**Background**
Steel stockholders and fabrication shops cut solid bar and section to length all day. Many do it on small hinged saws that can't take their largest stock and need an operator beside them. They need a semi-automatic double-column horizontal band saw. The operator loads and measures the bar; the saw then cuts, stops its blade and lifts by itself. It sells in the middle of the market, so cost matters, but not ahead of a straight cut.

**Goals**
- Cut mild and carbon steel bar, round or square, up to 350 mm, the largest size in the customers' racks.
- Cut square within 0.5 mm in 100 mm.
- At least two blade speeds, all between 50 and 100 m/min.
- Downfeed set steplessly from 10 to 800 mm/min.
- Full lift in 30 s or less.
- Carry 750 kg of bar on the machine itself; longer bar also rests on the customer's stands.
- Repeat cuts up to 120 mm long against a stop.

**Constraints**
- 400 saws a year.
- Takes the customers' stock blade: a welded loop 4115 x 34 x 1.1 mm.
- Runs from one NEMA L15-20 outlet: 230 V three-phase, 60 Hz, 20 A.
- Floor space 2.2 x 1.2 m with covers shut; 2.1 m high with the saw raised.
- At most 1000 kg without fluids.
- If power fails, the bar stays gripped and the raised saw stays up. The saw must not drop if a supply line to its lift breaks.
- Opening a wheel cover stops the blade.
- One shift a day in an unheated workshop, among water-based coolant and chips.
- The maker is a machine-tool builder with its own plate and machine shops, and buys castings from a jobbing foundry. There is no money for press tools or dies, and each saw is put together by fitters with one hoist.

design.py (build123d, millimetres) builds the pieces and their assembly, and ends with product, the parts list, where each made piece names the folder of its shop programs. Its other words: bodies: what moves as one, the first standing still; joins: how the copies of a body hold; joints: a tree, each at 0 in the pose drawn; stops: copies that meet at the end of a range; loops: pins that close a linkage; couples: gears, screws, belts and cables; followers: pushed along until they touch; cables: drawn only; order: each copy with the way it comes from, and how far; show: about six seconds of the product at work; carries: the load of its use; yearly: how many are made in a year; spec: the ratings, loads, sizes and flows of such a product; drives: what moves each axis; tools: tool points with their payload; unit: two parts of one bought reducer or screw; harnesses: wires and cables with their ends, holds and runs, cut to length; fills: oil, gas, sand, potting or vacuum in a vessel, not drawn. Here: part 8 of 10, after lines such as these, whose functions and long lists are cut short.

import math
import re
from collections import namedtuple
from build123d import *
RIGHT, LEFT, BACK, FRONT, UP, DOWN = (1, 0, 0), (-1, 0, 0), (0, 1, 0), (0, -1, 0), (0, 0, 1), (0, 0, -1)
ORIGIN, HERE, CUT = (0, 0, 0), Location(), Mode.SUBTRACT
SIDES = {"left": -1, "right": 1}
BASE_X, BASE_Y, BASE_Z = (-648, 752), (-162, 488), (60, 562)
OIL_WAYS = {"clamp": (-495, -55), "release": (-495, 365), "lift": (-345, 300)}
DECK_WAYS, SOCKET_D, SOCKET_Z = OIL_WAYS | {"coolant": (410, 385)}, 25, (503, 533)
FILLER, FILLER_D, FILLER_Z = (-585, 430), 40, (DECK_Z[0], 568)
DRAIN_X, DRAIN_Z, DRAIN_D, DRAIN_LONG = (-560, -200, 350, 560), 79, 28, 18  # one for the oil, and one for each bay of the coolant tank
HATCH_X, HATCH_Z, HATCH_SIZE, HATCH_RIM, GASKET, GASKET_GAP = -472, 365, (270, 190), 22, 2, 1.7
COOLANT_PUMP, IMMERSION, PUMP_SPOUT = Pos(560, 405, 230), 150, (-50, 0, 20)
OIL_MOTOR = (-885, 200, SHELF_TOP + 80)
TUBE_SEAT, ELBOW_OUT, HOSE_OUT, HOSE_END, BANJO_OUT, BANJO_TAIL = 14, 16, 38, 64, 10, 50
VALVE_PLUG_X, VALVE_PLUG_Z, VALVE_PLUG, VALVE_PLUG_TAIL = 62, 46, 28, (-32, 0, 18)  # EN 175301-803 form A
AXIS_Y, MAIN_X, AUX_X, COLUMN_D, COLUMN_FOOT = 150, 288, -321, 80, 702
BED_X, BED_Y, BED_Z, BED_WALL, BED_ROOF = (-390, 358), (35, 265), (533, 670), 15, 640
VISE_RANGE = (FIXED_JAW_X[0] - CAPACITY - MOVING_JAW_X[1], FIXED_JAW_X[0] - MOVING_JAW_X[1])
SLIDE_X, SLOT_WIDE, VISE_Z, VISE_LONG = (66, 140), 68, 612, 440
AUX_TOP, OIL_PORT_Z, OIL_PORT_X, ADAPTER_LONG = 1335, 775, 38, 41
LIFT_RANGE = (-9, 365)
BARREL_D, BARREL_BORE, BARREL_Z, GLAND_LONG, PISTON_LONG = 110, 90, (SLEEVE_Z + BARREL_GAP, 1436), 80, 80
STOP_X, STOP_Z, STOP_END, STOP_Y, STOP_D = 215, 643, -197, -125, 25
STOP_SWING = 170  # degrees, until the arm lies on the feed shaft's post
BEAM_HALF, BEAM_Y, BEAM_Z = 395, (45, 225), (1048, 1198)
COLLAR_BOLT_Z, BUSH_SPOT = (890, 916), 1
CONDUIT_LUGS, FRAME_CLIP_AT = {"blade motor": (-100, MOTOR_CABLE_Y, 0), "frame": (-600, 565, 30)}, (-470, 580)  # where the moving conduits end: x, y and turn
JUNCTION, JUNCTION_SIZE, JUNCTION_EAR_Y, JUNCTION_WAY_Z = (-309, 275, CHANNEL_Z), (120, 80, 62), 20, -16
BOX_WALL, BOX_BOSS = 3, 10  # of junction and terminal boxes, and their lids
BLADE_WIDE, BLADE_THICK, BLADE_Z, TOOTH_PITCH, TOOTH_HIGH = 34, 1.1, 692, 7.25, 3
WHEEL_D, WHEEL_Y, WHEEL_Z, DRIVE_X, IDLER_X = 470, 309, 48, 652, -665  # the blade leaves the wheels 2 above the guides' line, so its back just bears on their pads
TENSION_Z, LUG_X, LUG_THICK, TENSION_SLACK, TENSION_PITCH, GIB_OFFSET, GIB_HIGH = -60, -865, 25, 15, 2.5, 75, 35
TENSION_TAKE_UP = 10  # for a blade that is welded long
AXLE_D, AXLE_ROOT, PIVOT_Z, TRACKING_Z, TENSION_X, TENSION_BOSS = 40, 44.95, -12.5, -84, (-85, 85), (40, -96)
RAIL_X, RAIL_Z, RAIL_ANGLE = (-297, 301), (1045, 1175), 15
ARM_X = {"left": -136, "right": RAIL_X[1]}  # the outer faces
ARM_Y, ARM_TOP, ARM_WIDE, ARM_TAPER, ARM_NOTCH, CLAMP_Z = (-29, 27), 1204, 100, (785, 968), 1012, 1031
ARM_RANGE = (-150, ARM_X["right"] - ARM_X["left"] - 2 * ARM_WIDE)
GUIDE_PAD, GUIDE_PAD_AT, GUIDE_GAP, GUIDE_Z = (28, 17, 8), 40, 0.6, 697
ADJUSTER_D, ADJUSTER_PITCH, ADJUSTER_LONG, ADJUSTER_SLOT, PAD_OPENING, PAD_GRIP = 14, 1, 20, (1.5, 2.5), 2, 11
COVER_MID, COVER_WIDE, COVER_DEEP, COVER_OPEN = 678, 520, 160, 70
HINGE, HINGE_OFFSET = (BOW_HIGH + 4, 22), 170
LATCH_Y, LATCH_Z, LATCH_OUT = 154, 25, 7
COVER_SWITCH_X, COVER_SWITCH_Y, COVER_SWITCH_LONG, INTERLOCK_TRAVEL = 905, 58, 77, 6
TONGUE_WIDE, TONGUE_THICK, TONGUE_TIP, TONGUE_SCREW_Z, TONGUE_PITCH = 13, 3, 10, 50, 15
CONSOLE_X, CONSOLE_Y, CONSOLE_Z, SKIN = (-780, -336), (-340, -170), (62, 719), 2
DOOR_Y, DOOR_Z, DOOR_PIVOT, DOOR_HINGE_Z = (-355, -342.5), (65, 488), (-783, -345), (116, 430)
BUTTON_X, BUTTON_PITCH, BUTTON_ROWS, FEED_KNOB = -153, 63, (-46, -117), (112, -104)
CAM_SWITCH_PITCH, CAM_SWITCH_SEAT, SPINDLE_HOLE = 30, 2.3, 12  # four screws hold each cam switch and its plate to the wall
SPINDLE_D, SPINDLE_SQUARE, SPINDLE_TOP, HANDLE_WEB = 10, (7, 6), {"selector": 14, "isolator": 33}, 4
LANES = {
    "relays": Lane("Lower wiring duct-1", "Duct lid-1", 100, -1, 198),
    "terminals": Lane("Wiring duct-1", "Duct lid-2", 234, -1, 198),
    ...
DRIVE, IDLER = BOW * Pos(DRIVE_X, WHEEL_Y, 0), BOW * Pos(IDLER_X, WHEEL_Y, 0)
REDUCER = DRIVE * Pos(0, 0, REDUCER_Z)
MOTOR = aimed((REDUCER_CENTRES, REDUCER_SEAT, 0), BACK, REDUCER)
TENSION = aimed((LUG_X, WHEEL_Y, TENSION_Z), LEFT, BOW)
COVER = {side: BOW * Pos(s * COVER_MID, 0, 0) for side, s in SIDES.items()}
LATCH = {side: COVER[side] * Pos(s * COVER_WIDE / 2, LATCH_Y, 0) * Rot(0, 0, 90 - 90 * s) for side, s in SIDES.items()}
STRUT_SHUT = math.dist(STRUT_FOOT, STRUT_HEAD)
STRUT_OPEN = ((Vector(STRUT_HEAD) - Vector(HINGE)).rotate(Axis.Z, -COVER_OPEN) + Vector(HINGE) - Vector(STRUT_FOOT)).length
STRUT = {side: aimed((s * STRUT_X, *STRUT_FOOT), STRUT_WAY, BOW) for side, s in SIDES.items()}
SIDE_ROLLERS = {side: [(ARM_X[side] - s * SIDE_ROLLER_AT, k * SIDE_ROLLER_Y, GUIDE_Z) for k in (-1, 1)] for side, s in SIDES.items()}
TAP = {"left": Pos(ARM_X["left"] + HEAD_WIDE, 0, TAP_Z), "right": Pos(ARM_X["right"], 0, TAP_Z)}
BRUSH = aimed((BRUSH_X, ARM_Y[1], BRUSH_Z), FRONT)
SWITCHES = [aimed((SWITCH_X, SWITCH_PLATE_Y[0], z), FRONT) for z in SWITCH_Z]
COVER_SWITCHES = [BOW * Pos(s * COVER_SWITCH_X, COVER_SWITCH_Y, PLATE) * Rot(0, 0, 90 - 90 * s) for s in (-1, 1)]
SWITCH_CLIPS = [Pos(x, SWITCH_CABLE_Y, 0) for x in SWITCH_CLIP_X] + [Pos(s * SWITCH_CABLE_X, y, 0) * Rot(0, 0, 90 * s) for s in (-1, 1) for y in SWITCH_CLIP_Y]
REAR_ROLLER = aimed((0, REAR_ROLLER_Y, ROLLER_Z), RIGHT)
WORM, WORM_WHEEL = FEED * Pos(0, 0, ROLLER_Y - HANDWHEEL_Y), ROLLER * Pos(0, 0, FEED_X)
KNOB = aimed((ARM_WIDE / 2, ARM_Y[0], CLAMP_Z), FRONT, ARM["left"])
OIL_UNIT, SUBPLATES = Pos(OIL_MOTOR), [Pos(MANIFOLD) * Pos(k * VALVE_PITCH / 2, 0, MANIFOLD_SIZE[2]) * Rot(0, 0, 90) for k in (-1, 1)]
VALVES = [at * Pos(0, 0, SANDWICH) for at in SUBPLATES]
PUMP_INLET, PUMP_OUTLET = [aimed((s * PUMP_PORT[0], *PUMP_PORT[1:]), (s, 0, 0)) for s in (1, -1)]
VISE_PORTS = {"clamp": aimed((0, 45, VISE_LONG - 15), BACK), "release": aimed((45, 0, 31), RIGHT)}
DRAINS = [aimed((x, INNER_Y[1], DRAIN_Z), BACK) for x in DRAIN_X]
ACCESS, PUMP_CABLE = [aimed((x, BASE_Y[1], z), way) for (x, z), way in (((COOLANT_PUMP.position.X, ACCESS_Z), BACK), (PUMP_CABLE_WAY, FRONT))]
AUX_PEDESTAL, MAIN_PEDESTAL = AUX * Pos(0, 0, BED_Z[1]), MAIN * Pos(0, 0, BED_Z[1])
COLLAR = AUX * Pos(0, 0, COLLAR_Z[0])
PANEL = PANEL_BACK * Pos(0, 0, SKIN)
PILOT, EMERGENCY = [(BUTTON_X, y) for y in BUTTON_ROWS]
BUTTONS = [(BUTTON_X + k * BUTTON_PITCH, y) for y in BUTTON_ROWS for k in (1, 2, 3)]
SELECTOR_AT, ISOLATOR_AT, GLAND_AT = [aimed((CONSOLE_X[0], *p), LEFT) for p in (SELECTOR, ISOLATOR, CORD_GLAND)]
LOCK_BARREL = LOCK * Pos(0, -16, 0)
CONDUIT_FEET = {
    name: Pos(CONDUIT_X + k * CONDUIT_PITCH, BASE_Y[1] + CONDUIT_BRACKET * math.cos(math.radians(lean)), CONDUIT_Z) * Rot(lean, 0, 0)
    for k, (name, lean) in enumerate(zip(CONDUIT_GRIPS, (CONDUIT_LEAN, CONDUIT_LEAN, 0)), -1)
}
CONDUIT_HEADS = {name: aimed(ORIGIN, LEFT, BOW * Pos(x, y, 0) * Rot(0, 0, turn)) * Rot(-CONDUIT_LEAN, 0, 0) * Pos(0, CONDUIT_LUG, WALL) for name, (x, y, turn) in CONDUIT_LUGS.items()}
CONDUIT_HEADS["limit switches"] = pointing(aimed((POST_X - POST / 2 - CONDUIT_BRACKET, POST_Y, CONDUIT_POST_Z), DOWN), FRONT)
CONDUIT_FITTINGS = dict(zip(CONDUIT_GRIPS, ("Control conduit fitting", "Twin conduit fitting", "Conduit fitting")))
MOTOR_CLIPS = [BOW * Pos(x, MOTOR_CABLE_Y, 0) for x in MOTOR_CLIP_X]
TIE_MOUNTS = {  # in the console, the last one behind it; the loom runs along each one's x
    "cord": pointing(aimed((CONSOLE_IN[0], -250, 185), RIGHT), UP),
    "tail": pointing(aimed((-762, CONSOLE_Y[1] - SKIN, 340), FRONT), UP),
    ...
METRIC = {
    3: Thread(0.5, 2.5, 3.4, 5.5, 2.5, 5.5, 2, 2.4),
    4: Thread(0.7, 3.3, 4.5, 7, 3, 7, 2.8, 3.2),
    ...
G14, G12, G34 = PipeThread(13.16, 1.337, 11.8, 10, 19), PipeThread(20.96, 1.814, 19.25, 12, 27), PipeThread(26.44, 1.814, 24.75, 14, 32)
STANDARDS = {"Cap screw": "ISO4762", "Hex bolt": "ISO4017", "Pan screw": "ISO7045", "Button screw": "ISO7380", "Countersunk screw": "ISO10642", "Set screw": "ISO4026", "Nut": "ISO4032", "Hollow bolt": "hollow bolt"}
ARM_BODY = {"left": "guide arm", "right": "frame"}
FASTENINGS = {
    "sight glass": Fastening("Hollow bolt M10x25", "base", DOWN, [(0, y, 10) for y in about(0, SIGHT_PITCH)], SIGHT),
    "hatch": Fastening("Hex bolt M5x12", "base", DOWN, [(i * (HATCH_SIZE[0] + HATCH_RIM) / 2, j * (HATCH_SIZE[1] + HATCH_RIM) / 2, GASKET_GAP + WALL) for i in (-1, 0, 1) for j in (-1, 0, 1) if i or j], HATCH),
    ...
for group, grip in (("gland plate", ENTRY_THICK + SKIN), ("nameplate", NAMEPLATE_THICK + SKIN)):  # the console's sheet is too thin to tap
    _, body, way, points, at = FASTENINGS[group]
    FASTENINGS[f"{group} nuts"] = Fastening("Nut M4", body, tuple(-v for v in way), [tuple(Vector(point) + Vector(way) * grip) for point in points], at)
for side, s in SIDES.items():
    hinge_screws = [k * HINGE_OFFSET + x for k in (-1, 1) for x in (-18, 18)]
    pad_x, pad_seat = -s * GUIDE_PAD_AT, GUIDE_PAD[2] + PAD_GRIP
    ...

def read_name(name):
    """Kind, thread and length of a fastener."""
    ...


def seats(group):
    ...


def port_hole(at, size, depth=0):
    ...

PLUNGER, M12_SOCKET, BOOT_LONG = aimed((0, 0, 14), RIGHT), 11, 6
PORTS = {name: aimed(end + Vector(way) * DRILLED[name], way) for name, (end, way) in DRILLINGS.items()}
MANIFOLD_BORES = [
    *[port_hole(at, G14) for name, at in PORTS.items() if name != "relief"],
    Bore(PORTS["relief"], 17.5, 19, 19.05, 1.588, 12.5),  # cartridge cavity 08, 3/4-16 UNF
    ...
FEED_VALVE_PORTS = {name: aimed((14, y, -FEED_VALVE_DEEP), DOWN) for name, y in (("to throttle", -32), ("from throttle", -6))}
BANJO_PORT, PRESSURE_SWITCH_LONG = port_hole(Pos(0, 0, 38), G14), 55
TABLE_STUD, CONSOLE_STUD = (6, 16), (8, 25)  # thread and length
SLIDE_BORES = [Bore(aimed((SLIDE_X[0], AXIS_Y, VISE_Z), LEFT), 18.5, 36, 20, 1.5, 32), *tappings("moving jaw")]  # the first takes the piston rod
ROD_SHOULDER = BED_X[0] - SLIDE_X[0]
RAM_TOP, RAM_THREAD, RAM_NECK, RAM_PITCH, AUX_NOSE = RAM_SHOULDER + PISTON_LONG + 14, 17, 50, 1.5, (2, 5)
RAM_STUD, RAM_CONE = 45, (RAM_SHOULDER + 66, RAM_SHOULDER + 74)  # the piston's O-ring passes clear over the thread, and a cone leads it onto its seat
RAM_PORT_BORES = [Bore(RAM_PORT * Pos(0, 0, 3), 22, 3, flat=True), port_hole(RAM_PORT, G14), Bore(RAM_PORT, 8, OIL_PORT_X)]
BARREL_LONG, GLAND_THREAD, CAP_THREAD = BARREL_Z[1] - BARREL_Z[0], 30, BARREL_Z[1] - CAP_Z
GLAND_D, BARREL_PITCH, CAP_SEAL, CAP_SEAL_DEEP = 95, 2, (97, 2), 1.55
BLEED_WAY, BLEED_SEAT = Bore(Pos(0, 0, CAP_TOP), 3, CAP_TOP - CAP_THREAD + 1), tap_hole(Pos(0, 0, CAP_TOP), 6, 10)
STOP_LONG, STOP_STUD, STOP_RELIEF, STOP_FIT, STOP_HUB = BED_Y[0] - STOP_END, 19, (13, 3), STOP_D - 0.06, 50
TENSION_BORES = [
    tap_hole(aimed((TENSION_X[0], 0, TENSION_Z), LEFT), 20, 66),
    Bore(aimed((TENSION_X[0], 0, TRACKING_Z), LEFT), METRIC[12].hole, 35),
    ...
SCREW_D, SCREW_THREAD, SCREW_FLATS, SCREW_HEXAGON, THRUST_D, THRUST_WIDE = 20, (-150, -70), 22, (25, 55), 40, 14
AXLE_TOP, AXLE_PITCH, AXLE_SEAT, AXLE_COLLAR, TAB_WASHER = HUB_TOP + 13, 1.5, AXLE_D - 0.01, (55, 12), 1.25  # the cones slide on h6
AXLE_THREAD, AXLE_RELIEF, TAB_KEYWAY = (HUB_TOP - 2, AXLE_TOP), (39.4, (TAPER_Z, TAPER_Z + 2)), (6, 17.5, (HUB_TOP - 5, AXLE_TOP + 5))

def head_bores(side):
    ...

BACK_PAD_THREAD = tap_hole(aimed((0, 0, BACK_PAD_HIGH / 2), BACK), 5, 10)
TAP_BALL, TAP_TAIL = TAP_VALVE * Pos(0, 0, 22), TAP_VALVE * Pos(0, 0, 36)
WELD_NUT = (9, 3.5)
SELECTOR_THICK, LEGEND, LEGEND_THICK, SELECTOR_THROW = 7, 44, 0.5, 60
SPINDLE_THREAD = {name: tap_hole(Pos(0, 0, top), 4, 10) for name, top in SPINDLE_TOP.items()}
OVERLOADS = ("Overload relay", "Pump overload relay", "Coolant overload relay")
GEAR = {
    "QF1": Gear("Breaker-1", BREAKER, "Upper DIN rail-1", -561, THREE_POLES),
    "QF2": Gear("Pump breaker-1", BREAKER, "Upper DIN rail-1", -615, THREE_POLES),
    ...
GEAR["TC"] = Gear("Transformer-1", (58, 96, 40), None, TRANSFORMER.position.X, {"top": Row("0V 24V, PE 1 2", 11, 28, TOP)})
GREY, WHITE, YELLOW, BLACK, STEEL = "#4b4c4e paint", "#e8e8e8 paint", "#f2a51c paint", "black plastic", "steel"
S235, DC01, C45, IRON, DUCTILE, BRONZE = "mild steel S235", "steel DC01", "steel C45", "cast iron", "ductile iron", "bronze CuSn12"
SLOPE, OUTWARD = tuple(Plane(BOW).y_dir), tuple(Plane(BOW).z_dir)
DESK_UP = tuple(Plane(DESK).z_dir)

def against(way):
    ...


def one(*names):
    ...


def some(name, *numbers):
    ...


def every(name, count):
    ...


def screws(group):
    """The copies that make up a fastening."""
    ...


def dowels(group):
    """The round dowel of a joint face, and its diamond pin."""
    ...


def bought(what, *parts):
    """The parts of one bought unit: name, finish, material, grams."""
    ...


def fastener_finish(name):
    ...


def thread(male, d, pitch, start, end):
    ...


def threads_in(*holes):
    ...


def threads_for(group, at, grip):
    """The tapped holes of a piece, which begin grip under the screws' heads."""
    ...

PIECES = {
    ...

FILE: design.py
    **bought("worm reducer 110, 30:1, input IEC 100 B5", ("Reducer", WHITE, IRON, 26000), ("Reducer wheel", STEEL, "steel", 7000), ("Reducer worm", STEEL, "steel", 2500)),
    **bought("pole-changing motor IEC 100L B5 230 V three-phase 2.2/2.8 kW 1150/1750 rpm", ("Blade motor", WHITE, IRON, 35000), ("Blade motor shaft", STEEL, "steel", 700), ("Rating plate", "black paint", "aluminium", 5)),
    **bought("bimetal band saw blade 4115 x 34 x 1.1, 3/4 teeth an inch", ("Blade", STEEL, "spring steel", 1170)),
    **bought("tapered roller bearing 30208", ("Taper cone", STEEL, "steel", 290), ("Taper cup", STEEL, "steel", 140)),
    **bought("thrust ball bearing 51204", ("Thrust bearing seat", STEEL, "steel", 40), ("Thrust bearing race", STEEL, "steel", 40)),
    **bought("star knob 75 with grooved stud M12x63", ("Clamp knob", BLACK, "bakelite", 170)),
    **bought("carbide-faced blade guide pad 28 x 17 x 8, M5", ("Guide pad", "blackened steel", "tungsten carbide", 38)),
    **bought("carbide-faced blade back pad 28 x 17 x 10, M5 in its side", ("Back pad", "blackened steel", "tungsten carbide", 45)),
    **bought("coolant ball valve with nozzle, lug, and tail and ferrule for 8 x 12 hose", ("Coolant tap", "chrome", "brass", 100), ("Tap lever", "chrome", "brass", 20)),
    **bought("hose tee block with tails and ferrules for one 10 x 15 and two 8 x 12 hoses", ("Coolant tee", "brass", "brass", 210)),
    **bought("wire wheel brush 100", ("Chip brush", "brass", "steel", 150), ("Brush hub", "zinc steel", "steel", 100)),
    **bought("shoulder screw 10x30 M8", ("Brush pin", "blackened steel", "steel", 30)),
    **bought("bridge handle, 96 between its holes", ("Cover handle", BLACK, "PA6", 45)),
    **bought("butt hinge 60 x 48", ("Hinge foot", WHITE, "steel", 35), ("Hinge flap", WHITE, "steel", 28)),
    **bought("toggle latch, weld-on", ("Latch base", "chrome", "stainless steel 304", 35), ("Latch bail", "chrome", "stainless steel 304", 6)),
    **bought("gas spring 8/18, 300 N", ("Strut tube", "black paint", "steel", 110), ("Strut rod", "chrome", "steel", 110)),
    **bought("shoulder screw 8x12 M6", ("Strut pin", "blackened steel", "steel", 12)),
    **bought("weld-on hinge 10 x 46, lower half", ("Door hinge knuckle", GREY, S235, 15)),
    **bought("weld-on hinge 10 x 46, upper half", ("Door hinge socket", GREY, S235, 12)),
    "Door hinge pin": {"bought": "ISO2338 5x40"},
    **bought("flush cabinet lock 28 x 92", ("Door lock", "chrome", "zinc", 130), ("Lock barrel", "chrome", "zinc", 20)),
    **bought("cam for cabinet lock, 48", ("Lock cam", "zinc steel", "steel", 22)),
    **bought("push button 22 mm, green, one make and one break contact 24 V 6 A, twin spring terminals", ("Button bezel", "chrome", "zinc", 25), ("Button cap", "#4fb89a plastic", "PC", 5), ("Contact block", BLACK, "PA6", 28)),
    **bought("pilot lamp 22 mm with LED element 24 V 0.5 W, white", ("Pilot lamp", "white plastic", "PC", 18), ("Lamp block", BLACK, "PA6", 28)),
    **bought(
        "emergency stop button 22 mm, latching, two break contacts 24 V 6 A",
        ("Emergency stop collar", "#ecd23c plastic", "PA6", 20), ("Emergency stop button", "#d8343a plastic", "PA6", 18), ("Emergency stop contacts", BLACK, "PA6", 38),
    ),
    **bought("pressure- and temperature-compensated flow control valve G1/4, 0.05 to 6 l/min from 3 bar, for panel mounting", ("Feed valve cartridge", "zinc steel", "steel", 80), ("Feed knob", BLACK, "bakelite", 70), ("Feed valve body", "aluminium", "aluminium", 560)),
    **bought("cam switch front plate 48 with seal, four screws", ("Selector plate", BLACK, "ABS", 15)),
    **bought("self-adhesive legend plate 44, three positions", ("Selector legend", "aluminium", "aluminium", 3)),
    **bought("cam switch handle for a square of 7", ("Selector handle", BLACK, "ABS", 12)),
    **bought("pole-changing cam switch 230 V 20 A, with an auxiliary contact that is open at 0", ("Selector switch", BLACK, "PA6", 190), ("Selector spindle", STEEL, "steel", 24)),
    **bought("isolator front plate 66 with seal and padlock collar, four screws", ("Isolator plate", "#f2b91f plastic", "ABS", 60)),
    **bought("lockable isolator handle for a square of 7", ("Isolator handle", "#d8261c plastic", "ABS", 25)),
    **bought("isolator switch three-pole 230 V 32 A, shrouded terminals for two wires", ("Isolator switch", BLACK, "PA6", 170), ("Isolator spindle", STEEL, "steel", 35)),
    **bought("cable gland M20", ("Cord gland", BLACK, "PA6", 12)),
    **bought("weld nut DIN 929 M4", ("Weld nut", GREY, "steel", 1.3)),
    **bought("locking plug NEMA L15-20P, 250 V three-phase 20 A", ("Mains plug", BLACK, "PA6", 140)),
    **bought("gland nut M20", ("Gland nut", BLACK, "PA6", 3)),
    **bought("conduit fitting M20 for corrugated conduit of 15 bore, with cable grip 10 to 13", ("Conduit fitting", BLACK, "PA6", 15)),
    **bought("conduit fitting M20 for corrugated conduit of 15 bore, with cable grip 7 to 10", ("Control conduit fitting", BLACK, "PA6", 15)),
    **bought("conduit fitting M20 for corrugated conduit of 15 bore, with cable grip 2 x 6", ("Twin conduit fitting", BLACK, "PA6", 15)),
    **bought("spacer 16 x 9 x 10", ("Plate spacer", "zinc steel", "steel", 11)),
    **bought("DIN rail 35 x 7.5 x 214", ("DIN rail", "zinc steel", "steel", 76)),
    **bought("DIN rail 35 x 7.5 x 112", ("Upper DIN rail", "zinc steel", "steel", 40)),
    **bought("DIN rail 35 x 7.5 x 138", ("Short DIN rail", "zinc steel", "steel", 49)),
    **bought("DIN rail 35 x 7.5 x 36", ("Stub DIN rail", "zinc steel", "steel", 13)),
    **bought("slotted wiring duct 25 x 60 x 198", ("Wiring duct", "grey plastic", "PVC", 33)),
    **bought("slotted wiring duct 25 x 60, cut to 198", ("Lower wiring duct", "grey plastic", "PVC", 35)),
    **bought("slotted wiring duct 25 x 60 x 90", ("Upper wiring duct", "grey plastic", "PVC", 15)),
    **bought("slotted wiring duct 25 x 60 x 135", ("Short wiring duct", "grey plastic", "PVC", 23)),
    **bought("slotted wiring duct 25 x 60, cut to 135", ("Top wiring duct", "grey plastic", "PVC", 24)),
    **bought("slotted wiring duct 25 x 60 x 36", ("Stub wiring duct", "grey plastic", "PVC", 7)),
    **bought("slotted wiring duct 25 x 60 x 351", ("Upright wiring duct", "grey plastic", "PVC", 56)),
    **bought("wiring duct lid 25 x 198", ("Duct lid", "grey plastic", "PVC", 11)),
    **bought("wiring duct lid 25 x 90", ("Upper duct lid", "grey plastic", "PVC", 5)),
    **bought("wiring duct lid 25 x 135", ("Short duct lid", "grey plastic", "PVC", 8)),
    **bought("wiring duct lid 25 x 36", ("Stub duct lid", "grey plastic", "PVC", 2)),
    **bought("wiring duct lid 25 x 351", ("Upright duct lid", "grey plastic", "PVC", 19)),
    **bought("self-adhesive sponge rubber strip 10 x 4, 1.7 m", ("Door gasket", "black rubber", "foam", 5)),
    **bought("circuit breaker three-pole 230 V 16 A", ("Breaker", "white plastic", "PA6", 330)),
    **bought("circuit breaker three-pole 230 V 6 A", ("Pump breaker", "white plastic", "PA6", 330)),
    **bought("contactor three-pole 18 A with a make contact, coil 24 V, clamps for two wires", ("Contactor", "grey plastic", "PA6", 350)),
    **bought("relay with two changeover contacts 10 A, coil 24 V, on a socket with clamps for two wires", ("Relay", "grey plastic", "PC", 80)),
    **bought("thermal overload relay 9 to 13 A, contactor-mounted, clamps for two wires", ("Overload relay", "grey plastic", "PA6", 180)),
    **bought("thermal overload relay 2.5 to 4 A, contactor-mounted, clamps for two wires", ("Pump overload relay", "grey plastic", "PA6", 180)),
    **bought("thermal overload relay 0.25 to 0.4 A, contactor-mounted, clamps for two wires", ("Coolant overload relay", "grey plastic", "PA6", 180)),
    **bought("safety relay 24 V 6 A, two channels, automatic reset, clamps for two wires", ("Safety relay", "yellow plastic", "PA6", 200)),
    **bought("fuse holder two-pole with time-lag fuses 2 A", ("Fuse holder", "white plastic", "PA6", 120)),
    **bought("fuse holder three-pole with motor fuses aM 1 A", ("Coolant fuse holder", "white plastic", "PA6", 180)),
    **bought("three earth terminals 4 mm2, clamped on the rail", ("Earth terminal strip", "#8fb73a plastic", "PA6", 60)),
    **bought("terminal strip 2.5 mm2, 12 ways and three earth terminals", ("Terminal strip", "grey plastic", "PA6", 150)),
    **bought("terminal strip 1.5 mm2, 25 ways with four bridges and an end clamp", ("Control terminal strip", "grey plastic", "PA6", 130)),
    **bought("control transformer 230 V to 24 V 150 VA with secondary fuse T 6.3 A, clamps for two wires", ("Transformer", "blackened steel", "steel", 2600)),
    **{f"{name} {part}": {"bought": f"BEARING {number} 2RS", "material": "steel", "finish": STEEL} for name, number in (("Roller bearing", 6204), ("Front bearing", 6310), ("Rear bearing", 6210), ("Side roller", 608)) for part in ("inner", "outer")},
    **{f.name: {"bought": f"{STANDARDS[read_name(f.name)[0]]} {f.name.split()[-1]}", "finish": fastener_finish(f.name)} for f in FASTENINGS.values()},
}
THREADS = {
    "Oil motor": threads_for("oil pump", OIL_UNIT, 10) + threads_for("M2 lid", OIL_UNIT, BOX_WALL),
    "Blade motor": threads_for("M1 lid", MOTOR, 11),
    "Coolant pump": threads_for("M3 lid", COOLANT_PUMP, BOX_WALL),
    "Junction box": threads_for("X4 lid", Pos(JUNCTION), BOX_WALL),
    "Solenoid valve": threads_for("valve plugs", VALVES[0], VALVE_PLUG)[:2],
    "Oil pump": threads_in(port_hole(PUMP_INLET, G12), port_hole(PUMP_OUTLET, G14)),
    "Reducer": threads_for("reducer", REDUCER, 15),
    "Guide collar": threads_for("guide collar", COLLAR, 17.5 - BUSH_SPOT),
    "Main pedestal": threads_for("depth stop", MAIN_PEDESTAL, 16.5),
    "Door lock": [t for y in (-39, 39) for t in thread(False, 4, 0.7, (0, y, 0), (0, y, 4.3))],
    "Lock barrel": thread(False, 5, 0.8, -20, -8),
    "Guide pad": thread(False, 5, 0.8, GUIDE_PAD[2], 2),
    "Back pad": threads_in(BACK_PAD_THREAD),
    "Pad adjuster": thread(True, ADJUSTER_D, ADJUSTER_PITCH, 0, ADJUSTER_LONG),
    **{f"{side.title()} guide head": threads_in(*[hole for hole in head_bores(side) if hole.tap == ADJUSTER_D]) for side in SIDES},
    "Relief valve": thread(True, 19.05, 1.588, 0, -10),
    **{name: thread(True, G14.d, G14.pitch, 0, -G14.stud) for name in ("Pressure gauge", "Gallery screw", "Pressure fitting", "Tube elbow", "Banjo fitting", "Hose elbow", "Coolant elbow", "Coolant tail", "Hose end", "Pressure switch")},
    "Ported banjo fitting": thread(True, G14.d, G14.pitch, 0, -G14.stud) + threads_in(BANJO_PORT),
    **{name: thread(True, G12.d, G12.pitch, 0, -G12.stud) for name in ("Suction fitting", "Drain screw")},
    "Filler cap": thread(True, G34.d, G34.pitch, 0, -G34.stud),

    "Filler neck": thread(False, G34.d, G34.pitch, 0, FILLER_Z[1] - FILLER_Z[0]),
    "Drain socket": thread(False, G12.d, G12.pitch, 0, DRAIN_LONG),
    "Deck socket": thread(False, G14.d, G14.pitch, 0, SOCKET_Z[1] - SOCKET_Z[0]),
    "Suction strainer": threads_in(port_hole(HERE, G12)),
    "Return filter": threads_in(port_hole(HERE, G14)),
    "Hollow bolt M10x25": thread(True, 10, METRIC[10].pitch, -10, -25),
    "Grease nipple": thread(True, 6, 1, 0, -5.5),
    "Breather": thread(True, 5, METRIC[5].pitch, 0, -5),
    "Weld nut": thread(False, 4, METRIC[4].pitch, 0, WELD_NUT[1]),
    "Earth stud": thread(True, 6, 1, 2, 11),
    **{name: thread(True, d, METRIC[d].pitch, -2, -length) for name, (d, length) in (("Weld stud", TABLE_STUD), ("Console stud", CONSOLE_STUD))},
    "Manifold": threads_in(*MANIFOLD_BORES[: len(PORTS)]),
    "Feed valve body": thread(False, 22, 1, 0, -16) + threads_in(*[port_hole(at, G14) for at in FEED_VALVE_PORTS.values()]),
    "Vise cylinder": threads_in(*[port_hole(at, G14) for at in VISE_PORTS.values()]),
    "Vise rod": thread(True, 20, 1.5, ROD_SHOULDER, ROD_SHOULDER - 28),
    "Vise slide": threads_in(SLIDE_BORES[0]),
    "Port adapter": thread(True, G14.d, G14.pitch, 0, -G14.stud) + threads_in(port_hole(Pos(0, 0, ADAPTER_LONG), G14)),
    "Main column": thread(True, RAM_STUD, RAM_PITCH, RAM_TOP, RAM_TOP - RAM_THREAD) + threads_in(*RAM_PORT_BORES),
    "Piston nut": thread(False, RAM_STUD, RAM_PITCH, 0, 10),
    "Lift barrel": thread(False, GLAND_D, BARREL_PITCH, 0, GLAND_THREAD) + thread(True, BARREL_D, BARREL_PITCH, BARREL_LONG, BARREL_LONG - CAP_THREAD),
    "Lift gland": thread(True, GLAND_D, BARREL_PITCH, 0, GLAND_THREAD),
    "Barrel cap": thread(False, BARREL_D, BARREL_PITCH, 0, CAP_THREAD) + threads_in(BLEED_SEAT),
    "Bleed screw": thread(True, 6, 1, 10, -8),
    "Idler axle": thread(True, AXLE_D, AXLE_PITCH, *AXLE_THREAD),
    "Axle nut": thread(False, AXLE_D, AXLE_PITCH, 0, 9),
    "Stop rod": thread(True, 16, 2, -STOP_RELIEF[1], -STOP_STUD),
    "Bed": thread(False, 16, 2, (STOP_X, BED_Y[0], STOP_Z), (STOP_X, BED_Y[0] + 20, STOP_Z)),
    "Tension screw": thread(True, SCREW_D, TENSION_PITCH, *SCREW_THREAD),
    "Tension slide": threads_in(*TENSION_BORES),
    "Clamp knob": thread(True, 12, 1.75, 0, -63),
    "Brush pin": thread(True, 8, 1.25, 0, -13),
    "Strut pin": thread(True, 6, 1, 0, -11),
    "Cord gland": thread(True, 20, 1.5, 0, -10),
    **{name: thread(True, 20, 1.5, 0, -12) for name in ("Conduit fitting", "Control conduit fitting", "Twin conduit fitting")},
    "Gland nut": thread(False, 20, 1.5, 0, -6),
    **{name: thread(True, 22, 1, 0, -16) for name in ("Button bezel", "Pilot lamp", "Emergency stop collar", "Feed valve cartridge")},
    **{name: thread(False, 22, 1, 0, -16) for name in ("Contact block", "Lamp block", "Emergency stop contacts")},
    **{f"{name.title()} switch": threads_for(name, FASTENINGS[name].at * Pos(0, 0, -SKIN), CAM_SWITCH_SEAT + SKIN) for name in SPINDLE_TOP},
    **{f"{name.title()} spindle": threads_in(hole) for name, hole in SPINDLE_THREAD.items()},
}
PIECES["Blade"]["flexible"] = True
for name, threads in THREADS.items():
    PIECES[name]["threads"] = threads

NUMBER = {"left": 1, "right": 2}
DUCTING, DUCT_LIDS = ["Upright wiring duct-1", *[lane.duct for lane in LANES.values()]], ["Upright duct lid-1", *[lane.lid for lane in LANES.values()]]
RAIL_GEAR = [gear for gear in GEAR.values() if gear.rail and not gear.drop]
BODIES = {
    "base": one("Base floor"),
    "frame": [
        *every("Conduit lug", 2), *one("Frame cable clip", "Junction box lid", "Blade motor lid"), "Conduit fitting-2", "Control conduit fitting-2", *some("Gland nut", 5, 6), *every("Motor cable clip", len(MOTOR_CLIPS)),
        *one("Cheek web", "Channel rib", "Branch hose clip", "Hose clip"), *every("Housing knee", 2), *every("Rear rib", 4),
        *one("Beam front", "Beam back", "Beam top", "Beam floor", "Beam grommet", "Bleed screw", "Bearing cover", "Drive seal", "Sleeve web", "Collar cap", "Lamp lens", "Rating plate"),
        *every("Plate grommet", 2), *every("Switch cable clip", len(SWITCH_CLIPS)), *dowels("rail"), *dowels("fixed arm"), *dowels("right head"), "Roller washer-2", "Eccentric stud-2", "Stud clip-2",
        *some("Grease nipple", 3, 5, 6, 7), "Breather-1", "Arm washer-1", *some("Column wiper", 2, 3), "Earth stud-4", "Earth lug-4", "Toothed washer-4",
        *one("Return channel", "Return guard", "Left wheel plate", "Right wheel plate", "Sleeve plate", "Sleeve seat", "Guide bracket", "Guide collar", "Guide bush"),
        *one("Column tube", "Tube lid", "Trip rod", "Junction box", "Work lamp", "Lift barrel", "Barrel flange", "Lift gland", "Barrel cap", "Bearing housing"),
        *one("Front bearing outer", "Rear bearing outer", "Reducer", "Blade motor", "Blade", "Tension lug", "Thrust bearing seat", "Guide rail", "Rail scale"),
        *one("Right guide arm", "Right guide head", "Right blade guard", "Brush arm", "Brush pin", "Coolant tee", "Column wiper", "Cap seal"),
        *[copy for name in ("Frame cheek", "Housing rib", "Cover switch", "Cover rest", "Trip dog", "Tension gib", "Latch keeper", "Strut lug", "Strut pin") for copy in every(name, 2)],
        *every("Housing bar", 4), *every("Hinge foot", 4), *some("Guide pad", 3, 4), "Back pad-2", "Pad shim-2", "Pad adjuster-2", *some("Pad pin", 3, 4), *some("Side roller inner", 3, 4), "Clamp wedge-2", "Coolant tap-2",
    ],
    "vise": [*one("Vise slide", "Moving jaw", "Vise rod", "Way wiper"), *every("Grease nipple", 2)],
    "guide arm": [*one("Left guide arm", "Left guide head", "Left blade guard", "Guard bracket", "Clamp wedge", "Coolant tap", "Roller washer", "Eccentric stud", "Stud clip"), *every("Guide pad", 2), *one("Back pad", "Pad shim", "Pad adjuster"), *every("Pad pin", 2), "Bracket washer-1", *every("Side roller inner", 2), *dowels("left head"), "Branch hose clip-2"],
    "clamp knob": one("Clamp knob", "Knob clip"),
    "drive wheel": [*one("Drive wheel", "Drive shaft", "Front bearing inner", "Rear bearing inner", "Drive spacer", "Wheel key", "Reducer key", "Reducer wheel"), *every("End washer", 2), *every("Lock washer", 2)],
    "blade motor": one("Blade motor shaft", "Reducer worm"),
    "tension slide": [*one("Tension slide", "Idler axle", "Axle pin", "Tab washer", "Axle nut"), *every("Taper cone", 2)],
    "idler wheel": [*one("Idler wheel", "Idler seal", "Hub gasket", "Hub cap"), *every("Taper cup", 2), "Grease nipple-4"],
    "tension screw": one("Tension screw", "Thrust bearing race", "Set collar"),
    "brush": one("Chip brush", "Brush hub"),
    "oil pump": one("Oil motor shaft", "Oil pump shaft"),
    "infeed roller": [*one("Infeed roller", "Roller shaft", "Roller key", "Worm wheel"), *every("Roller end", 2), *every("Roller bearing inner", 2)],
    "rear roller": [*one("Rear roller"), *every("Rear roller end", 2)],
    "handwheel": [*one("Feed shaft", "Handwheel", "Hub washer", "Feed key", "Feed worm", "Worm pin"), "Set collar-2"],
    "length stop": one("Stop arm"),
    "door": [*one("Console door", "Door lock", "Nameplate"), *every("Door corner", 4), *every("Door hinge socket", 2), "Earth stud-3", "Earth lug-3", "Toothed washer-3"],
    "lock cam": one("Lock barrel", "Lock cam"),
    "emergency stop": one("Emergency stop button"),
    "feed knob": one("Feed knob"),
    "speed selector": one("Selector handle", "Selector spindle"),
    "isolator": one("Isolator handle", "Isolator spindle"),
    **{f"button {k}": some("Button cap", k) for k in range(1, 7)},
    **{f"plunger {k}": some("Switch plunger", k) for k in (1, 2)},
    **{f"side roller {k}": some("Side roller outer", k) for k in range(1, 5)},
}
for side, k in NUMBER.items():
    BODIES[f"{side} cover"] = [*[f"{name}-{k}" for name in ("Cover hood", "Cover outer side", "Cover inner side", "Tongue bracket", "Switch tongue", "Cover handle", "Latch base")], *some("Hinge flap", 2 * k - 1, 2 * k), f"Strut lug-{k + 2}", f"Strut pin-{k + 2}", f"Cover rest-{k + 2}"]
    BODIES[f"{side} interlock"] = some("Cover plunger", k)
    BODIES |= {f"{side} latch": some("Latch bail", k), f"{side} strut": some("Strut tube", k), f"{side} strut rod": some("Strut rod", k), f"{side} tap": some("Tap lever", k)}
for group, fastening in FASTENINGS.items():
    BODIES[fastening.body] += screws(group)


def joint(name, kind, on, at, axis, span=None, moves=None, **more):
    point = tuple(at.position) if isinstance(at, Location) else at
    return {"name": name, "type": kind, "on": on, "moves": moves or name, "at": point, "axis": axis, **({"range": span} if span else {}), **more}


JOINTS = [
    joint("lift", "slide", "base", (MAIN_X, AXIS_Y, BEAM_Z[0]), UP, LIFT_RANGE, "frame"),
    joint("vise", "slide", "base", (sum(SLIDE_X) / 2, AXIS_Y, VISE_Z), RIGHT, VISE_RANGE),
    joint("drive wheel", "hinge", "frame", DRIVE, OUTWARD),
    joint("blade motor", "hinge", "frame", MOTOR, SLOPE),
    joint("tension slide", "slide", "frame", IDLER * Pos(0, 0, TENSION_Z), RIGHT, (-TENSION_TAKE_UP, TENSION_SLACK)),  # the blade as drawn is taut at 0
    joint("tension screw", "hinge", "frame", TENSION, LEFT, [360 * travel / TENSION_PITCH for travel in (-TENSION_TAKE_UP, TENSION_SLACK)]),
    joint("idler wheel", "hinge", "tension slide", IDLER * Pos(0, 0, WHEEL_Z), OUTWARD),
    joint("guide arm", "slide", "frame", (ARM_X["left"] + ARM_WIDE / 2, 0, sum(RAIL_Z) / 2), RIGHT, ARM_RANGE, after={"clamp knob": 180}, holds_by=one("Clamp wedge", "Guide rail")),
    joint("clamp knob", "screw", "guide arm", KNOB, FRONT, (0, 360), pitch=METRIC[12].pitch),
    joint("brush", "hinge", "frame", BRUSH, FRONT),  # the blade's teeth drag it round, with slip
    joint("oil pump", "hinge", "base", OIL_MOTOR, BACK),
    joint("handwheel", "hinge", "base", WORM, BACK),
    joint("infeed roller", "hinge", "base", WORM_WHEEL, LEFT),
    joint("rear roller", "hinge", "base", REAR_ROLLER, LEFT),
    joint("length stop", "turn-slide", "base", (STOP_X, STOP_Y, STOP_Z), FRONT, {"slide": (STOP_Y + BLADE_THICK / 2, STOP_Y - STOP_END), "turn": (-STOP_SWING, 0)}, comes_out=True, holds_by=[*screws("length stop"), "Stop rod-1"]),
    joint("door", "hinge", "base", (*DOOR_PIVOT, DOOR_HINGE_Z[0]), DOWN, (0, 212), after={"lock cam": 90}, lifts_off=True),
    joint("lock cam", "hinge", "door", LOCK_BARREL, FRONT, (0, 90), holds_by=one("Lock barrel", "Door lock")),
    joint("emergency stop", "slide", "base", PANEL * Pos(*EMERGENCY, 0), against(DESK_UP), (0, 4)),
    joint("feed knob", "hinge", "base", PANEL * Pos(*FEED_KNOB, 0), DESK_UP, (-150, 150)),
    joint("speed selector", "hinge", "base", SELECTOR_AT, LEFT, (-SELECTOR_THROW, SELECTOR_THROW)),
    joint("isolator", "hinge", "base", ISOLATOR_AT, RIGHT, (0, 90)),
    *[joint(f"button {k}", "slide", "base", PANEL * Pos(*point, 0), against(DESK_UP), (0, 4)) for k, point in enumerate(BUTTONS, 1)],
    *[joint(f"plunger {k}", "slide", "base", at * PLUNGER, LEFT, (0, 4)) for k, at in enumerate(SWITCHES, 1)],
    *[joint(f"side roller {2 * NUMBER[side] + k - 1}", "hinge", ARM_BODY[side], point, UP) for side in SIDES for k, point in enumerate(SIDE_ROLLERS[side])],
]
for side, k in NUMBER.items():
    JOINTS += [
        joint(f"{side} cover", "hinge", "frame", COVER[side] * Pos(0, *HINGE), LEFT, (0, COVER_OPEN), after={f"{side} latch": 40}, holds_by=[f"Strut tube-{k}", f"Strut rod-{k}"]),
        joint(f"{side} latch", "hinge", f"{side} cover", LATCH[side] * Pos(LATCH_OUT, 0, LATCH_Z), against(Plane(LATCH[side]).y_dir), (0, 40)),  # the bail swings once the lever is lifted past centre
        joint(f"{side} interlock", "slide", "frame", COVER_SWITCHES[k - 1] * Pos(0, 0, TONGUE_TIP), OUTWARD, (0, INTERLOCK_TRAVEL)),
        joint(f"{side} tap", "hinge", ARM_BODY[side], TAP[side] * TAP_BALL, tuple(Plane(TAP_BALL).x_dir), (0, 90), holds_by=[f"Tap lever-{k}", f"Coolant tap-{k}"]),
        joint(f"{side} strut", "hinge", "frame", STRUT[side], LEFT),
        joint(f"{side} strut rod", "slide", f"{side} strut", STRUT[side], tuple(Plane(STRUT[side]).z_dir), (-3, STRUT_OPEN - STRUT_SHUT)),
    ]

RIBBING = {k: [f"Housing rib-{k}", f"Housing knee-{k}", f"Housing bar-{2 * k}"] for k in (1, 2)}
# Each piece, and what is welded to it: MIG, the guide collar from outside only; the latches by spot welds, the studs by stud welds
WELDS = {
    "Base floor-1": [*every("Base foot", 4), *one("Front wall", "Rear wall", "Left wall", "Right wall", "Tank wall", "Baffle")],
    "Front wall-1": [*one("Left wall", "Right wall", "Tank wall", "Baffle", "Chip trough", "Deck", "Sight glass pad"), *every("Lip end", 2), *every("Console bar", 2)],
    "Rear wall-1": [*one("Left wall", "Right wall", "Tank wall", "Baffle", "Deck", "Pump bracket", "Conduit bracket"), *every("Leaning conduit bracket", 2), *every("Rear arm", 2), *every("Drain socket", len(DRAINS))],
    **{wall: ["Deck-1", *every("Deck bearer", 2)] for wall in one("Tank wall", "Baffle")},
    "Trough back-1": one("Chip trough", "Right wall"),
    "Weir-1": one("Base floor", "Rear wall", "Right wall"),
    "Deck-1": [*one("Left wall", "Right wall", "Chip trough", "Trough back", "Left bed pad", "Right bed pad", "Switch post", "Filler neck"), *every("Deck bearer", 2), *every("Shaft post", 2), *every("Deck socket", len(DECK_WAYS))],
    "Left wall-1": ["Pump shelf-1", "Cable rod-1", "Earth stud-2", "Deck socket-5", *every("Shelf gusset", 2)],
    "Pump shelf-1": ["Shelf bar-1", *every("Shelf gusset", 2)],
    "Pump cover-1": every("Pump cover side", 2),
    "Table plate-1": every("Weld stud", 4),
    **{f"Roller end-{k}": one("Infeed roller", "Roller shaft") for k in (1, 2)},
    "Rear roller-1": every("Rear roller end", 2),
    "Beam front-1": [*every("Frame cheek", 2), *one("Beam top", "Beam floor")],
    "Beam back-1": [*every("Frame cheek", 2), *one("Beam top", "Beam floor", "Return channel")],
    "Beam top-1": [*every("Frame cheek", 2), "Column tube-1"],
    "Beam floor-1": every("Frame cheek", 2),
    "Return channel-1": [*every("Frame cheek", 2), *one("Channel rib", "Trip rod"), "Earth stud-4"],
    "Frame cheek-1": [*one("Left wheel plate", "Guide bracket", "Channel rib"), *RIBBING[1]],
    "Frame cheek-2": [*one("Right wheel plate", "Sleeve plate", "Channel rib"), *RIBBING[2]],
    "Left wheel plate-1": [*RIBBING[1], *one("Housing bar", "Tension lug", "Strut lug"), *some("Rear rib", 1, 2)],
    "Right wheel plate-1": [*RIBBING[2], "Housing bar-3", "Bearing housing-1", "Strut lug-2", *some("Rear rib", 3, 4)],
    "Tension lug-1": some("Rear rib", 1, 2),
    "Cheek web-1": one("Frame cheek", "Beam floor", "Beam back"),
    "Sleeve plate-1": one("Sleeve seat"),
    "Sleeve web-1": [*one("Sleeve plate", "Beam floor", "Beam back"), "Frame cheek-2"],
    "Guide bracket-1": one("Guide collar"),
    "Column tube-1": one("Tube lid"),
    "Lift barrel-1": one("Barrel flange"),
    **{f"Cover hood-{k}": [f"Cover outer side-{k}", f"Cover inner side-{k}", f"Strut lug-{k + 2}"] for k in (1, 2)},
    **{f"Cover outer side-{k}": [f"Latch base-{k}", f"Strut lug-{k + 2}", f"Cover rest-{k + 2}", f"Tongue bracket-{k}"] for k in (1, 2)},
    **{f"Housing bar-{2 * k - 1}": some("Cover rest", k) for k in (1, 2)},
    **{f"Console bar-{k}": some("Console stud", 2 * k - 1, 2 * k) for k in (1, 2)},
    "Console shell-1": [*one("Console floor", "Console front", "Console apron", "Console desk", "Cord hook", "Earth stud"), *every("Hank hook", 2), *every("Door hinge knuckle", 2)],
    "Console floor-1": ["Earth stud-5"],
    "Conduit bracket-2": one("Switch post"),
    "Conduit lug-1": one("Return channel"),
    "Conduit lug-2": one("Left wheel plate"),
    "Console door-1": [*every("Door corner", 4), *every("Door hinge socket", 2), "Earth stud-3"],
    "Console desk-1": ["Oil partition-1", *every("Weld nut", 6)],
    "Oil tray-1": one("Console shell", "Console apron", "Oil partition"),
    "Oil partition-1": one("Console shell", "Console apron"),
}
PIPE_ENDS = {
    "Suction": every("Suction fitting", 2),
    "Pressure": one("Tube elbow", "Pressure fitting"),
    "Return": ["Tube elbow-2", "Pressure fitting-2"],
    "Dip": ["Pressure fitting-3"],
    "Release": some("Tube elbow", 3, 4),
}
# The piece that each diamond pin's shank is pressed into
PIN_SEATS = {"bed": "Right bed pad", "main pedestal": "Bed", "table": "Bed", "rail": "Beam front", "left head": "Left guide head", "right head": "Right guide head"}
JOINS = [
    *[[piece, other, "weld"] for piece, others in WELDS.items() for other in others],
    *[[f"{end} bearing inner-1", "Drive shaft-1", "press"] for end in ("Front", "Rear")],
    *[[copy, "Idler wheel-1", "press"] for copy in (*every("Taper cup", 2), "Idler seal-1")],
    ["Drive seal-1", "Bearing cover-1", "press"],
    ["Post plug-1", "Switch post-1", "press"],
    *[[dowels(group)[1], f"{seat}-1", "press"] for group, seat in PIN_SEATS.items()],
    *[[copy, f"{side.title()} guide head-1", "press"] for side, k in NUMBER.items() for copy in some("Pad pin", 2 * k - 1, 2 * k)],
    *[[f"Door hinge pin-{k}", f"Door hinge knuckle-{k}", "press"] for k in (1, 2)],
    ["Knob clip-1", "Clamp knob-1", "snap"],
    *[[f"Stud clip-{k}", f"Eccentric stud-{k}", "snap"] for k in (1, 2)],
    *[[f"Roller bearing inner-{k}", "Roller shaft-1", "press"] for k in (1, 2)],
    *[[f"Feed bush-{k}", f"Shaft post-{k}", "press"] for k in (1, 2)],
    # A cutting ring bites into each pipe's end, under a union nut that can be undone
    *[[f"{pipe} pipe-1", fitting, "crimp"] for pipe, fittings in PIPE_ENDS.items() for fitting in fittings],
    *[[f"Edge grommet-{k}", f"Pump cover side-{k}", "glue"] for k in (1, 2)],
    ["Window grommet-1", "Console shell-1", "glue"],
    ["Rail scale-1", "Guide rail-1", "glue"],
    ["Selector legend-1", "Selector plate-1", "glue"],
    ["Door gasket-1", "Console front-1", "glue"],
    *[[lid, duct, "snap"] for lid, duct in zip(DUCT_LIDS, DUCTING)],
    *[[gear.copy, gear.rail, "snap"] for gear in RAIL_GEAR],
    *[[f"{name}-1", f"Contactor-{k}", "snap"] for k, name in enumerate(OVERLOADS, 1)],
    *[[mount, "Console shell-1", "glue"] for mount in every("Tie mount", len(TIE_MOUNTS))],  # acrylic foam tape, on degreased paint
]


def put(names, way=None, travel=0, *further):
    """A step: the way out from its place, and any further moves as (way, travel)."""
    names = [names] if isinstance(names, str) else names
    step = {"put": [name if re.search(r"^@|-\d+$", name) else f"{name}-1" for name in names]}
    if further:
        return step | {"path": [tuple(Vector(w) * t) for w, t in ((way, travel), *further)]}
    return step | ({"from": way, "travel": travel} if way else {})


def drawn_out(group):
    return tuple(Plane(seats(group)[0]).z_dir), (read_name(FASTENINGS[group].name)[2] or 14.5) + 1


def fasten(*groups):
    return [put(screws(group), *drawn_out(group)) for group in groups]


def fasten_from_sides(group, travel, *further):
    """Screws with little room over their heads come in from the left and the right."""
    places = [seat.position.X for seat in seats(group)]
    halves = [[copy for copy, x in zip(screws(group), places) if s * (x - sum(places) / len(places)) > 0] for s in (-1, 1)]
    return [put(half, *drawn_out(group), (way, travel), *further) for half, way in zip(halves, (LEFT, RIGHT))]


def aside(name, *steps):
    return {"group": name, "steps": list(steps)}


def through_hatch(names, way, travel, right, up):
    """A step inside the base, through an opening in its rear wall."""
    return put(names, way, travel, *[move for move in ((RIGHT, right), (UP, up)) if move[1]], (BACK, BASE_Y[1] - BASE_Y[0]))


def arm_steps(side):
    k, name, inward = NUMBER[side], side.title(), (-SIDES[side], 0, 0)
    return [
        put(f"{name} guide head"),
        put(f"Pad shim-{k}", inward, 40), put([*some("Guide pad", 2 * k - 1, 2 * k), f"Back pad-{k}"], inward, 40),
        put([*some("Pad pin", 2 * k - 1, 2 * k), f"Pad adjuster-{k}"], FRONT, 30),
        *fasten(f"{side} front pad", f"{side} rear pad", f"{side} back pad"),
        put([f"Roller washer-{k}", f"Eccentric stud-{k}"], DOWN, 50), *fasten(f"{side} eccentric"),
        *[put([f"Side roller inner-{n}", f"Side roller outer-{n}"], DOWN, 25) for n in (2 * k - 1, 2 * k)],
        *fasten(f"{side} rear roller"), put(f"Stud clip-{k}", against(inward), 25),
        put(dowels(f"{side} head"), UP, 30), put(f"{name} guide arm", UP, 30), *fasten(f"{side} head"),
        put([f"Coolant tap-{k}", f"Tap lever-{k}"], RIGHT, 60), *fasten(f"{side} tap"),
    ]


def cover_steps(side):
    k, outward = NUMBER[side], (SIDES[side], 0, 0)
    return [
        aside(
            f"{side} cover",
            put(f"Cover hood-{k}"),
            put(f"Strut lug-{k + 2}", outward, 40),
            put(f"Cover outer side-{k}", outward, 30), put([f"Cover rest-{k + 2}", f"Tongue bracket-{k}"], against(OUTWARD), 90),
            put(f"Cover inner side-{k}", against(outward), 30),
            put([f"Latch base-{k}", f"Latch bail-{k}"], outward, 30),
            put(f"Cover handle-{k}", FRONT, 40), *fasten(f"{side} handle", f"{side} handle nuts"),
            *[put([f"Hinge foot-{n}", f"Hinge flap-{n}"], SLOPE, 20) for n in (2 * k - 1, 2 * k)],
            *fasten(f"{side} hinges", f"{side} hinge nuts"),
            put(f"Switch tongue-{k}", against(OUTWARD), 90), put(screws(f"{side} tongue"), *drawn_out(f"{side} tongue"), (against(OUTWARD), 90)),
        ),
        put([f"Strut tube-{k}", f"Strut rod-{k}"], OUTWARD, 150),
        put(f"Strut pin-{k}", outward, 25),
        put(f"@{side} cover", SLOPE, 1.2, (OUTWARD, 300)), *fasten(f"{side} hinge feet"),
        put(f"Strut pin-{k + 2}", against(outward), 30, (against(SLOPE), 185), (against(outward), 500), (FRONT, 300)),
        put(f"Latch keeper-{k}", against(outward), 20), *fasten(f"{side} keeper"),
    ]

def conduit_steps(name, k):
    """The fitting at a conduit's foot (1) or head (2), and its nut; both come in over the lug's tip."""
    ends = (CONDUIT_FEET, CONDUIT_HEADS)[k - 1]
    way, over_tip, nut = tuple(Plane(ends[name]).z_dir), (tuple(Plane(ends[name]).y_dir), 100), 3 * k - 1 + list(ends).index(name)
    return put(f"{CONDUIT_FITTINGS[name]}-{k}", way, 20, over_tip), put(f"Gland nut-{nut}", against(way), 12, over_tip)


INWARD = against(OUTWARD)
ORDER = [
    put("Base floor"),
    put("Rear wall", BACK, 50), put("Weir", UP, 520), put("Front wall", FRONT, 50), put(["Tank wall", "Baffle", "Sight glass pad", "Pump bracket"], UP, 520), put(every("Drain socket", len(DRAINS)), BACK, 30),
    put("Left wall", LEFT, 60), put("Right wall", UP, 520), put("Chip trough", UP, 250), put("Trough back", UP, 250),
    put([*every("Lip end", 2), *every("Deck bearer", 2)], UP, 140), put("Deck", UP, 80),
    put(["Left bed pad", "Right bed pad", "Switch post", "Filler neck", *every("Shaft post", 2), *every("Deck socket", len(DECK_WAYS))], UP, 70),
    put(["Conduit bracket", *every("Leaning conduit bracket", 2), *every("Rear arm", 2)], BACK, 30), put("Conduit bracket-2", LEFT, 30), put(every("Console bar", 2), FRONT, 100), put(every("Console stud", 4), FRONT, 100),
    put(some("Base foot", 1, 3), FRONT, 220), put(some("Base foot", 2, 4), BACK, 150),
    put([*every("Shelf gusset", 2), "Earth stud-2", "Deck socket-5", "Cable rod"], LEFT, 50), put("Pump shelf", LEFT, 350), put("Shelf bar", UP, 30),
    put("Feed bush-1", FRONT, 120), put("Feed bush-2", BACK, 180), put("Post plug", UP, 20),
    put(every("Sight glass seal", 2), FRONT, 100), put(["Sight glass", "Sight glass pane"], FRONT, 100), *fasten("sight glass"), put("Chip screen", UP, 250), *fasten("chip screen"),
    put(every("Drain screw", len(DRAINS)), BACK, 40),
    put([*every("Hose grommet", 4), "Pipe grommet", "Earth lug-2"], LEFT, 350), put("Toothed washer-2", LEFT, 350), *fasten("base earth"),
    put([*some("Hose elbow", 3, 4), "Tube elbow-3", "Coolant elbow"], UP, 50),
    *[step for name in CONDUIT_FEET for step in conduit_steps(name, 1)], *conduit_steps("limit switches", 2),
    *[through_hatch(f"Hose end-{k}", DOWN, 70, HATCH_X - x, 0) for k, (x, _) in enumerate(OIL_WAYS.values(), 2)],
    through_hatch("Coolant tail", DOWN, 70, ACCESS.position.X - DECK_WAYS["coolant"][0], 0),
    through_hatch("Coolant pump", UP, IMMERSION + 8, 0, 0), through_hatch(screws("coolant pump"), UP, 110, 0, 0),
    put("Cable grommet", BACK, 40),
    aside(
        "valve block",
        put("Manifold"), put(every("Valve seal", 8), UP, 10), put(every("Pilot check valve", 2), UP, 30), put(some("Valve seal", *range(9, 17)), UP, 10),
        aside("relief valve", put("Relief valve"), put("Valve seal-17", BACK, 10)), put("@relief valve", FRONT, 70), put("Gallery screw-1", LEFT, 20), put("Gallery screw-2", RIGHT, 20),
        put(["Pressure fitting", "Ported banjo fitting", "Hose end-1"], FRONT, 70), put(["Pressure gauge", "Pressure switch"], FRONT, 70),
        put(["Banjo fitting-1", "Tube elbow-2"], BACK, 50), put("Hose elbow-2", BACK, 50),
        put(every("Solenoid valve", 2), UP, 60), *fasten("lift valve", "vise valve"),
    ),
    put("@valve block", LEFT, 100, (UP, 30), (LEFT, 300)), *fasten("manifold"), put("Hose elbow-7", LEFT, 20, (FRONT, 40), (UP, 200)),
    aside(
        "oil unit",
        put(["Oil motor", "Oil motor shaft"]), put(["Oil pump", "Oil pump shaft"], FRONT, 50), *fasten_from_sides("oil pump", 80),
        put("Suction fitting-1", RIGHT, 60), put("Tube elbow-1", LEFT, 60), put("Pressure pipe", UP, 30),
    ),
    put("@oil unit", FRONT, 60, (UP, 40), (LEFT, 400)), *fasten("oil motor", "oil motor nuts"),
    through_hatch("Return pipe", RIGHT, 160, 0, 170), through_hatch("Suction pipe", RIGHT, 238, 0, 120),
    aside("strainer", put("Suction strainer"), put("Suction fitting-2", UP, 20)), through_hatch("@strainer", DOWN, TUBE_SEAT + 2, 118, 230),
    aside("filter", put("Return filter"), put("Pressure fitting-2", UP, 20)), through_hatch("@filter", DOWN, TUBE_SEAT + 2, 118, 230),
    through_hatch("Pressure fitting-3", RIGHT, 140, 0, 60), through_hatch("Dip pipe", RIGHT, 140, 0, 120),
    put("Hatch gasket", BACK, 40), put("Tank hatch", BACK, 40), *fasten("hatch"), put("Filler cap", UP, 460),
    aside("moving jaw", put("Moving jaw"), put("Way wiper", LEFT, 20), *fasten("way wiper"), put(every("Grease nipple", 2), UP, 180)),
    aside(
        "bed",
        put("Bed"), put(every("Wear plate", 2), UP, 20), *fasten("wear plates"),
        put("Vise slide", DOWN, 150), put("@moving jaw", UP, 30), put(screws("moving jaw"), *drawn_out("moving jaw"), (LEFT, 80)),
    ),
    put(dowels("bed"), UP, 60), put("@bed", UP, 450), *fasten_from_sides("bed", 80),
    put(["Vise cylinder", "Vise rod"], LEFT, 800), *fasten("vise cylinder"), put("Hose elbow-1", DOWN, 15), put("Tube elbow-4", BACK, 45, (UP, 400)), put("Release pipe", LEFT, 20, (UP, 200), (LEFT, 500)),
    put(dowels("main pedestal"), UP, 300), put(dowels("table"), FRONT, 300),
    aside("auxiliary column", put("Auxiliary pedestal"), put("Auxiliary column", UP, 70), *fasten("auxiliary column")),
    put("@auxiliary column", UP, 300), *fasten("auxiliary pedestal"),
    aside(
        "main column",
        put("Main pedestal"), put("Main column", UP, 130), *fasten("main column"), put("Port adapter", RIGHT, 60), put("Banjo fitting-2", RIGHT, 20),
        put("Fixed jaw", LEFT, 30), *fasten("fixed jaw", "depth stop nut", "depth stop"),
    ),
    put("@main column", UP, 300), *fasten("main pedestal"),
    aside("table", put("Table plate"), put(every("Weld stud", 4), DOWN, 20), put("Outfeed table", DOWN, 30), *fasten("table plate")),
    put("@table", FRONT, 300), put(screws("table"), *drawn_out("table"), (DOWN, 45), (FRONT, 300)),
    aside("feed shaft", put("Feed shaft"), put("Feed key", DOWN, 15), put("Handwheel", FRONT, 40), put("Hub washer", FRONT, 40), *fasten("handwheel")),
    put("Feed thrust washer-1", UP, 300), put("Set collar-2", UP, 300), put("@feed shaft", FRONT, 700), *fasten("feed collar"),
    put("Feed thrust washer-2", BACK, 160), put("Feed worm", BACK, 160), put("Worm pin", RIGHT, 40, (UP, 300)),
    aside(
        "infeed roller",
        put("Infeed roller"), put("Roller end-1", LEFT, 20), put("Roller end-2", RIGHT, 20), put("Roller shaft", RIGHT, 420),
        put(["Roller bearing inner-1", "Roller bearing outer-1"], LEFT, 30), put(["Roller bearing inner-2", "Roller bearing outer-2"], RIGHT, 120),
        put("Roller bracket-1", LEFT, 60), put("Roller bracket-2", RIGHT, 150), put("Roller key", UP, 60), put("Worm wheel", RIGHT, 50), *fasten("worm wheel"),
    ),
    put("@infeed roller", UP, 300), put(screws("roller brackets"), *drawn_out("roller brackets"), (UP, 300)),
    put("Gear guard", UP, 300), *fasten("gear guard"),
    aside("rear roller", put("Rear roller"), put("Rear roller end-1", LEFT, 20), put("Rear roller end-2", RIGHT, 20)),
    put("@rear roller", UP, 100), put("Rear axle", RIGHT, 600), *fasten("rear axle"),
    put("Stop rod", FRONT, 250), put("Stop arm", FRONT, 150), *fasten("length stop"),
    aside(
        "frame",
        put("Beam front"), put(["Beam top", "Beam floor"], BACK, 30), put("Beam back", BACK, 30),
        aside("channel", put("Return channel"), put("Channel rib", OUTWARD, 110)), put("@channel", BACK, 50), put("Frame cheek-1", LEFT, 30), put("Frame cheek-2", RIGHT, 30),
        put("Left wheel plate", LEFT, 30), put("Right wheel plate", RIGHT, 30),
        put(["Bearing housing", "Tension lug", *every("Conduit lug", 2)], INWARD, 60), put(every("Rear rib", 4), INWARD, 100),
        put([*every("Housing rib", 2), *every("Housing knee", 2), *every("Housing bar", 4), *every("Strut lug", 2)], OUTWARD, 150), put(every("Cover rest", 2), OUTWARD, 40),
        put(["Sleeve plate", "Guide bracket"], FRONT, 250), put(["Sleeve web", "Cheek web"], FRONT, 250), put(["Sleeve seat", "Guide collar"], FRONT, 250),
        put("Column tube", UP, 60), put("Tube lid", UP, 20), put(["Trip rod", "Earth stud-4"], DOWN, 30),
        put(["Earth lug-4", "Beam grommet", "Branch hose clip", "Hose clip"], DOWN, 30), put("Toothed washer-4", DOWN, 30), *fasten("frame earth", "hose clip", "beam clip"),
        put(every("Plate grommet", 2), INWARD, 30), put("Junction box", DOWN, 30), *fasten("junction box"),
        *[put([f"Cover switch-{k}", f"Cover plunger-{k}"], OUTWARD, 120) for k in (1, 2)], *fasten("cover switches"),
        put(every("Switch cable clip", len(SWITCH_CLIPS)), INWARD, 30), *fasten("switch cable"),
        *[step for name in CONDUIT_LUGS for step in conduit_steps(name, 2)],
        aside("guide bush", put("Guide bush"), put("Column wiper-2", UP, 30), put("Column wiper-3", DOWN, 30)),
        put("@guide bush", UP, 90), put("Collar cap", FRONT, 250), *fasten("collar cap", "guide collar nuts", "guide collar"), put("Grease nipple-3", BACK, 20),
        put("Trip dog-1", DOWN, 430), put("Trip dog-2", DOWN, 60), *fasten("trip dogs"),
        aside("drive shaft", put("Drive shaft"), put(["Front bearing inner", "Front bearing outer"], INWARD, 250), put("Drive spacer", INWARD, 220), put("Wheel key", SLOPE, 50)),
        put("@drive shaft", OUTWARD, 260), put("Bearing cover", OUTWARD, 100), *fasten("bearing cover"), put("Drive seal", OUTWARD, 100),
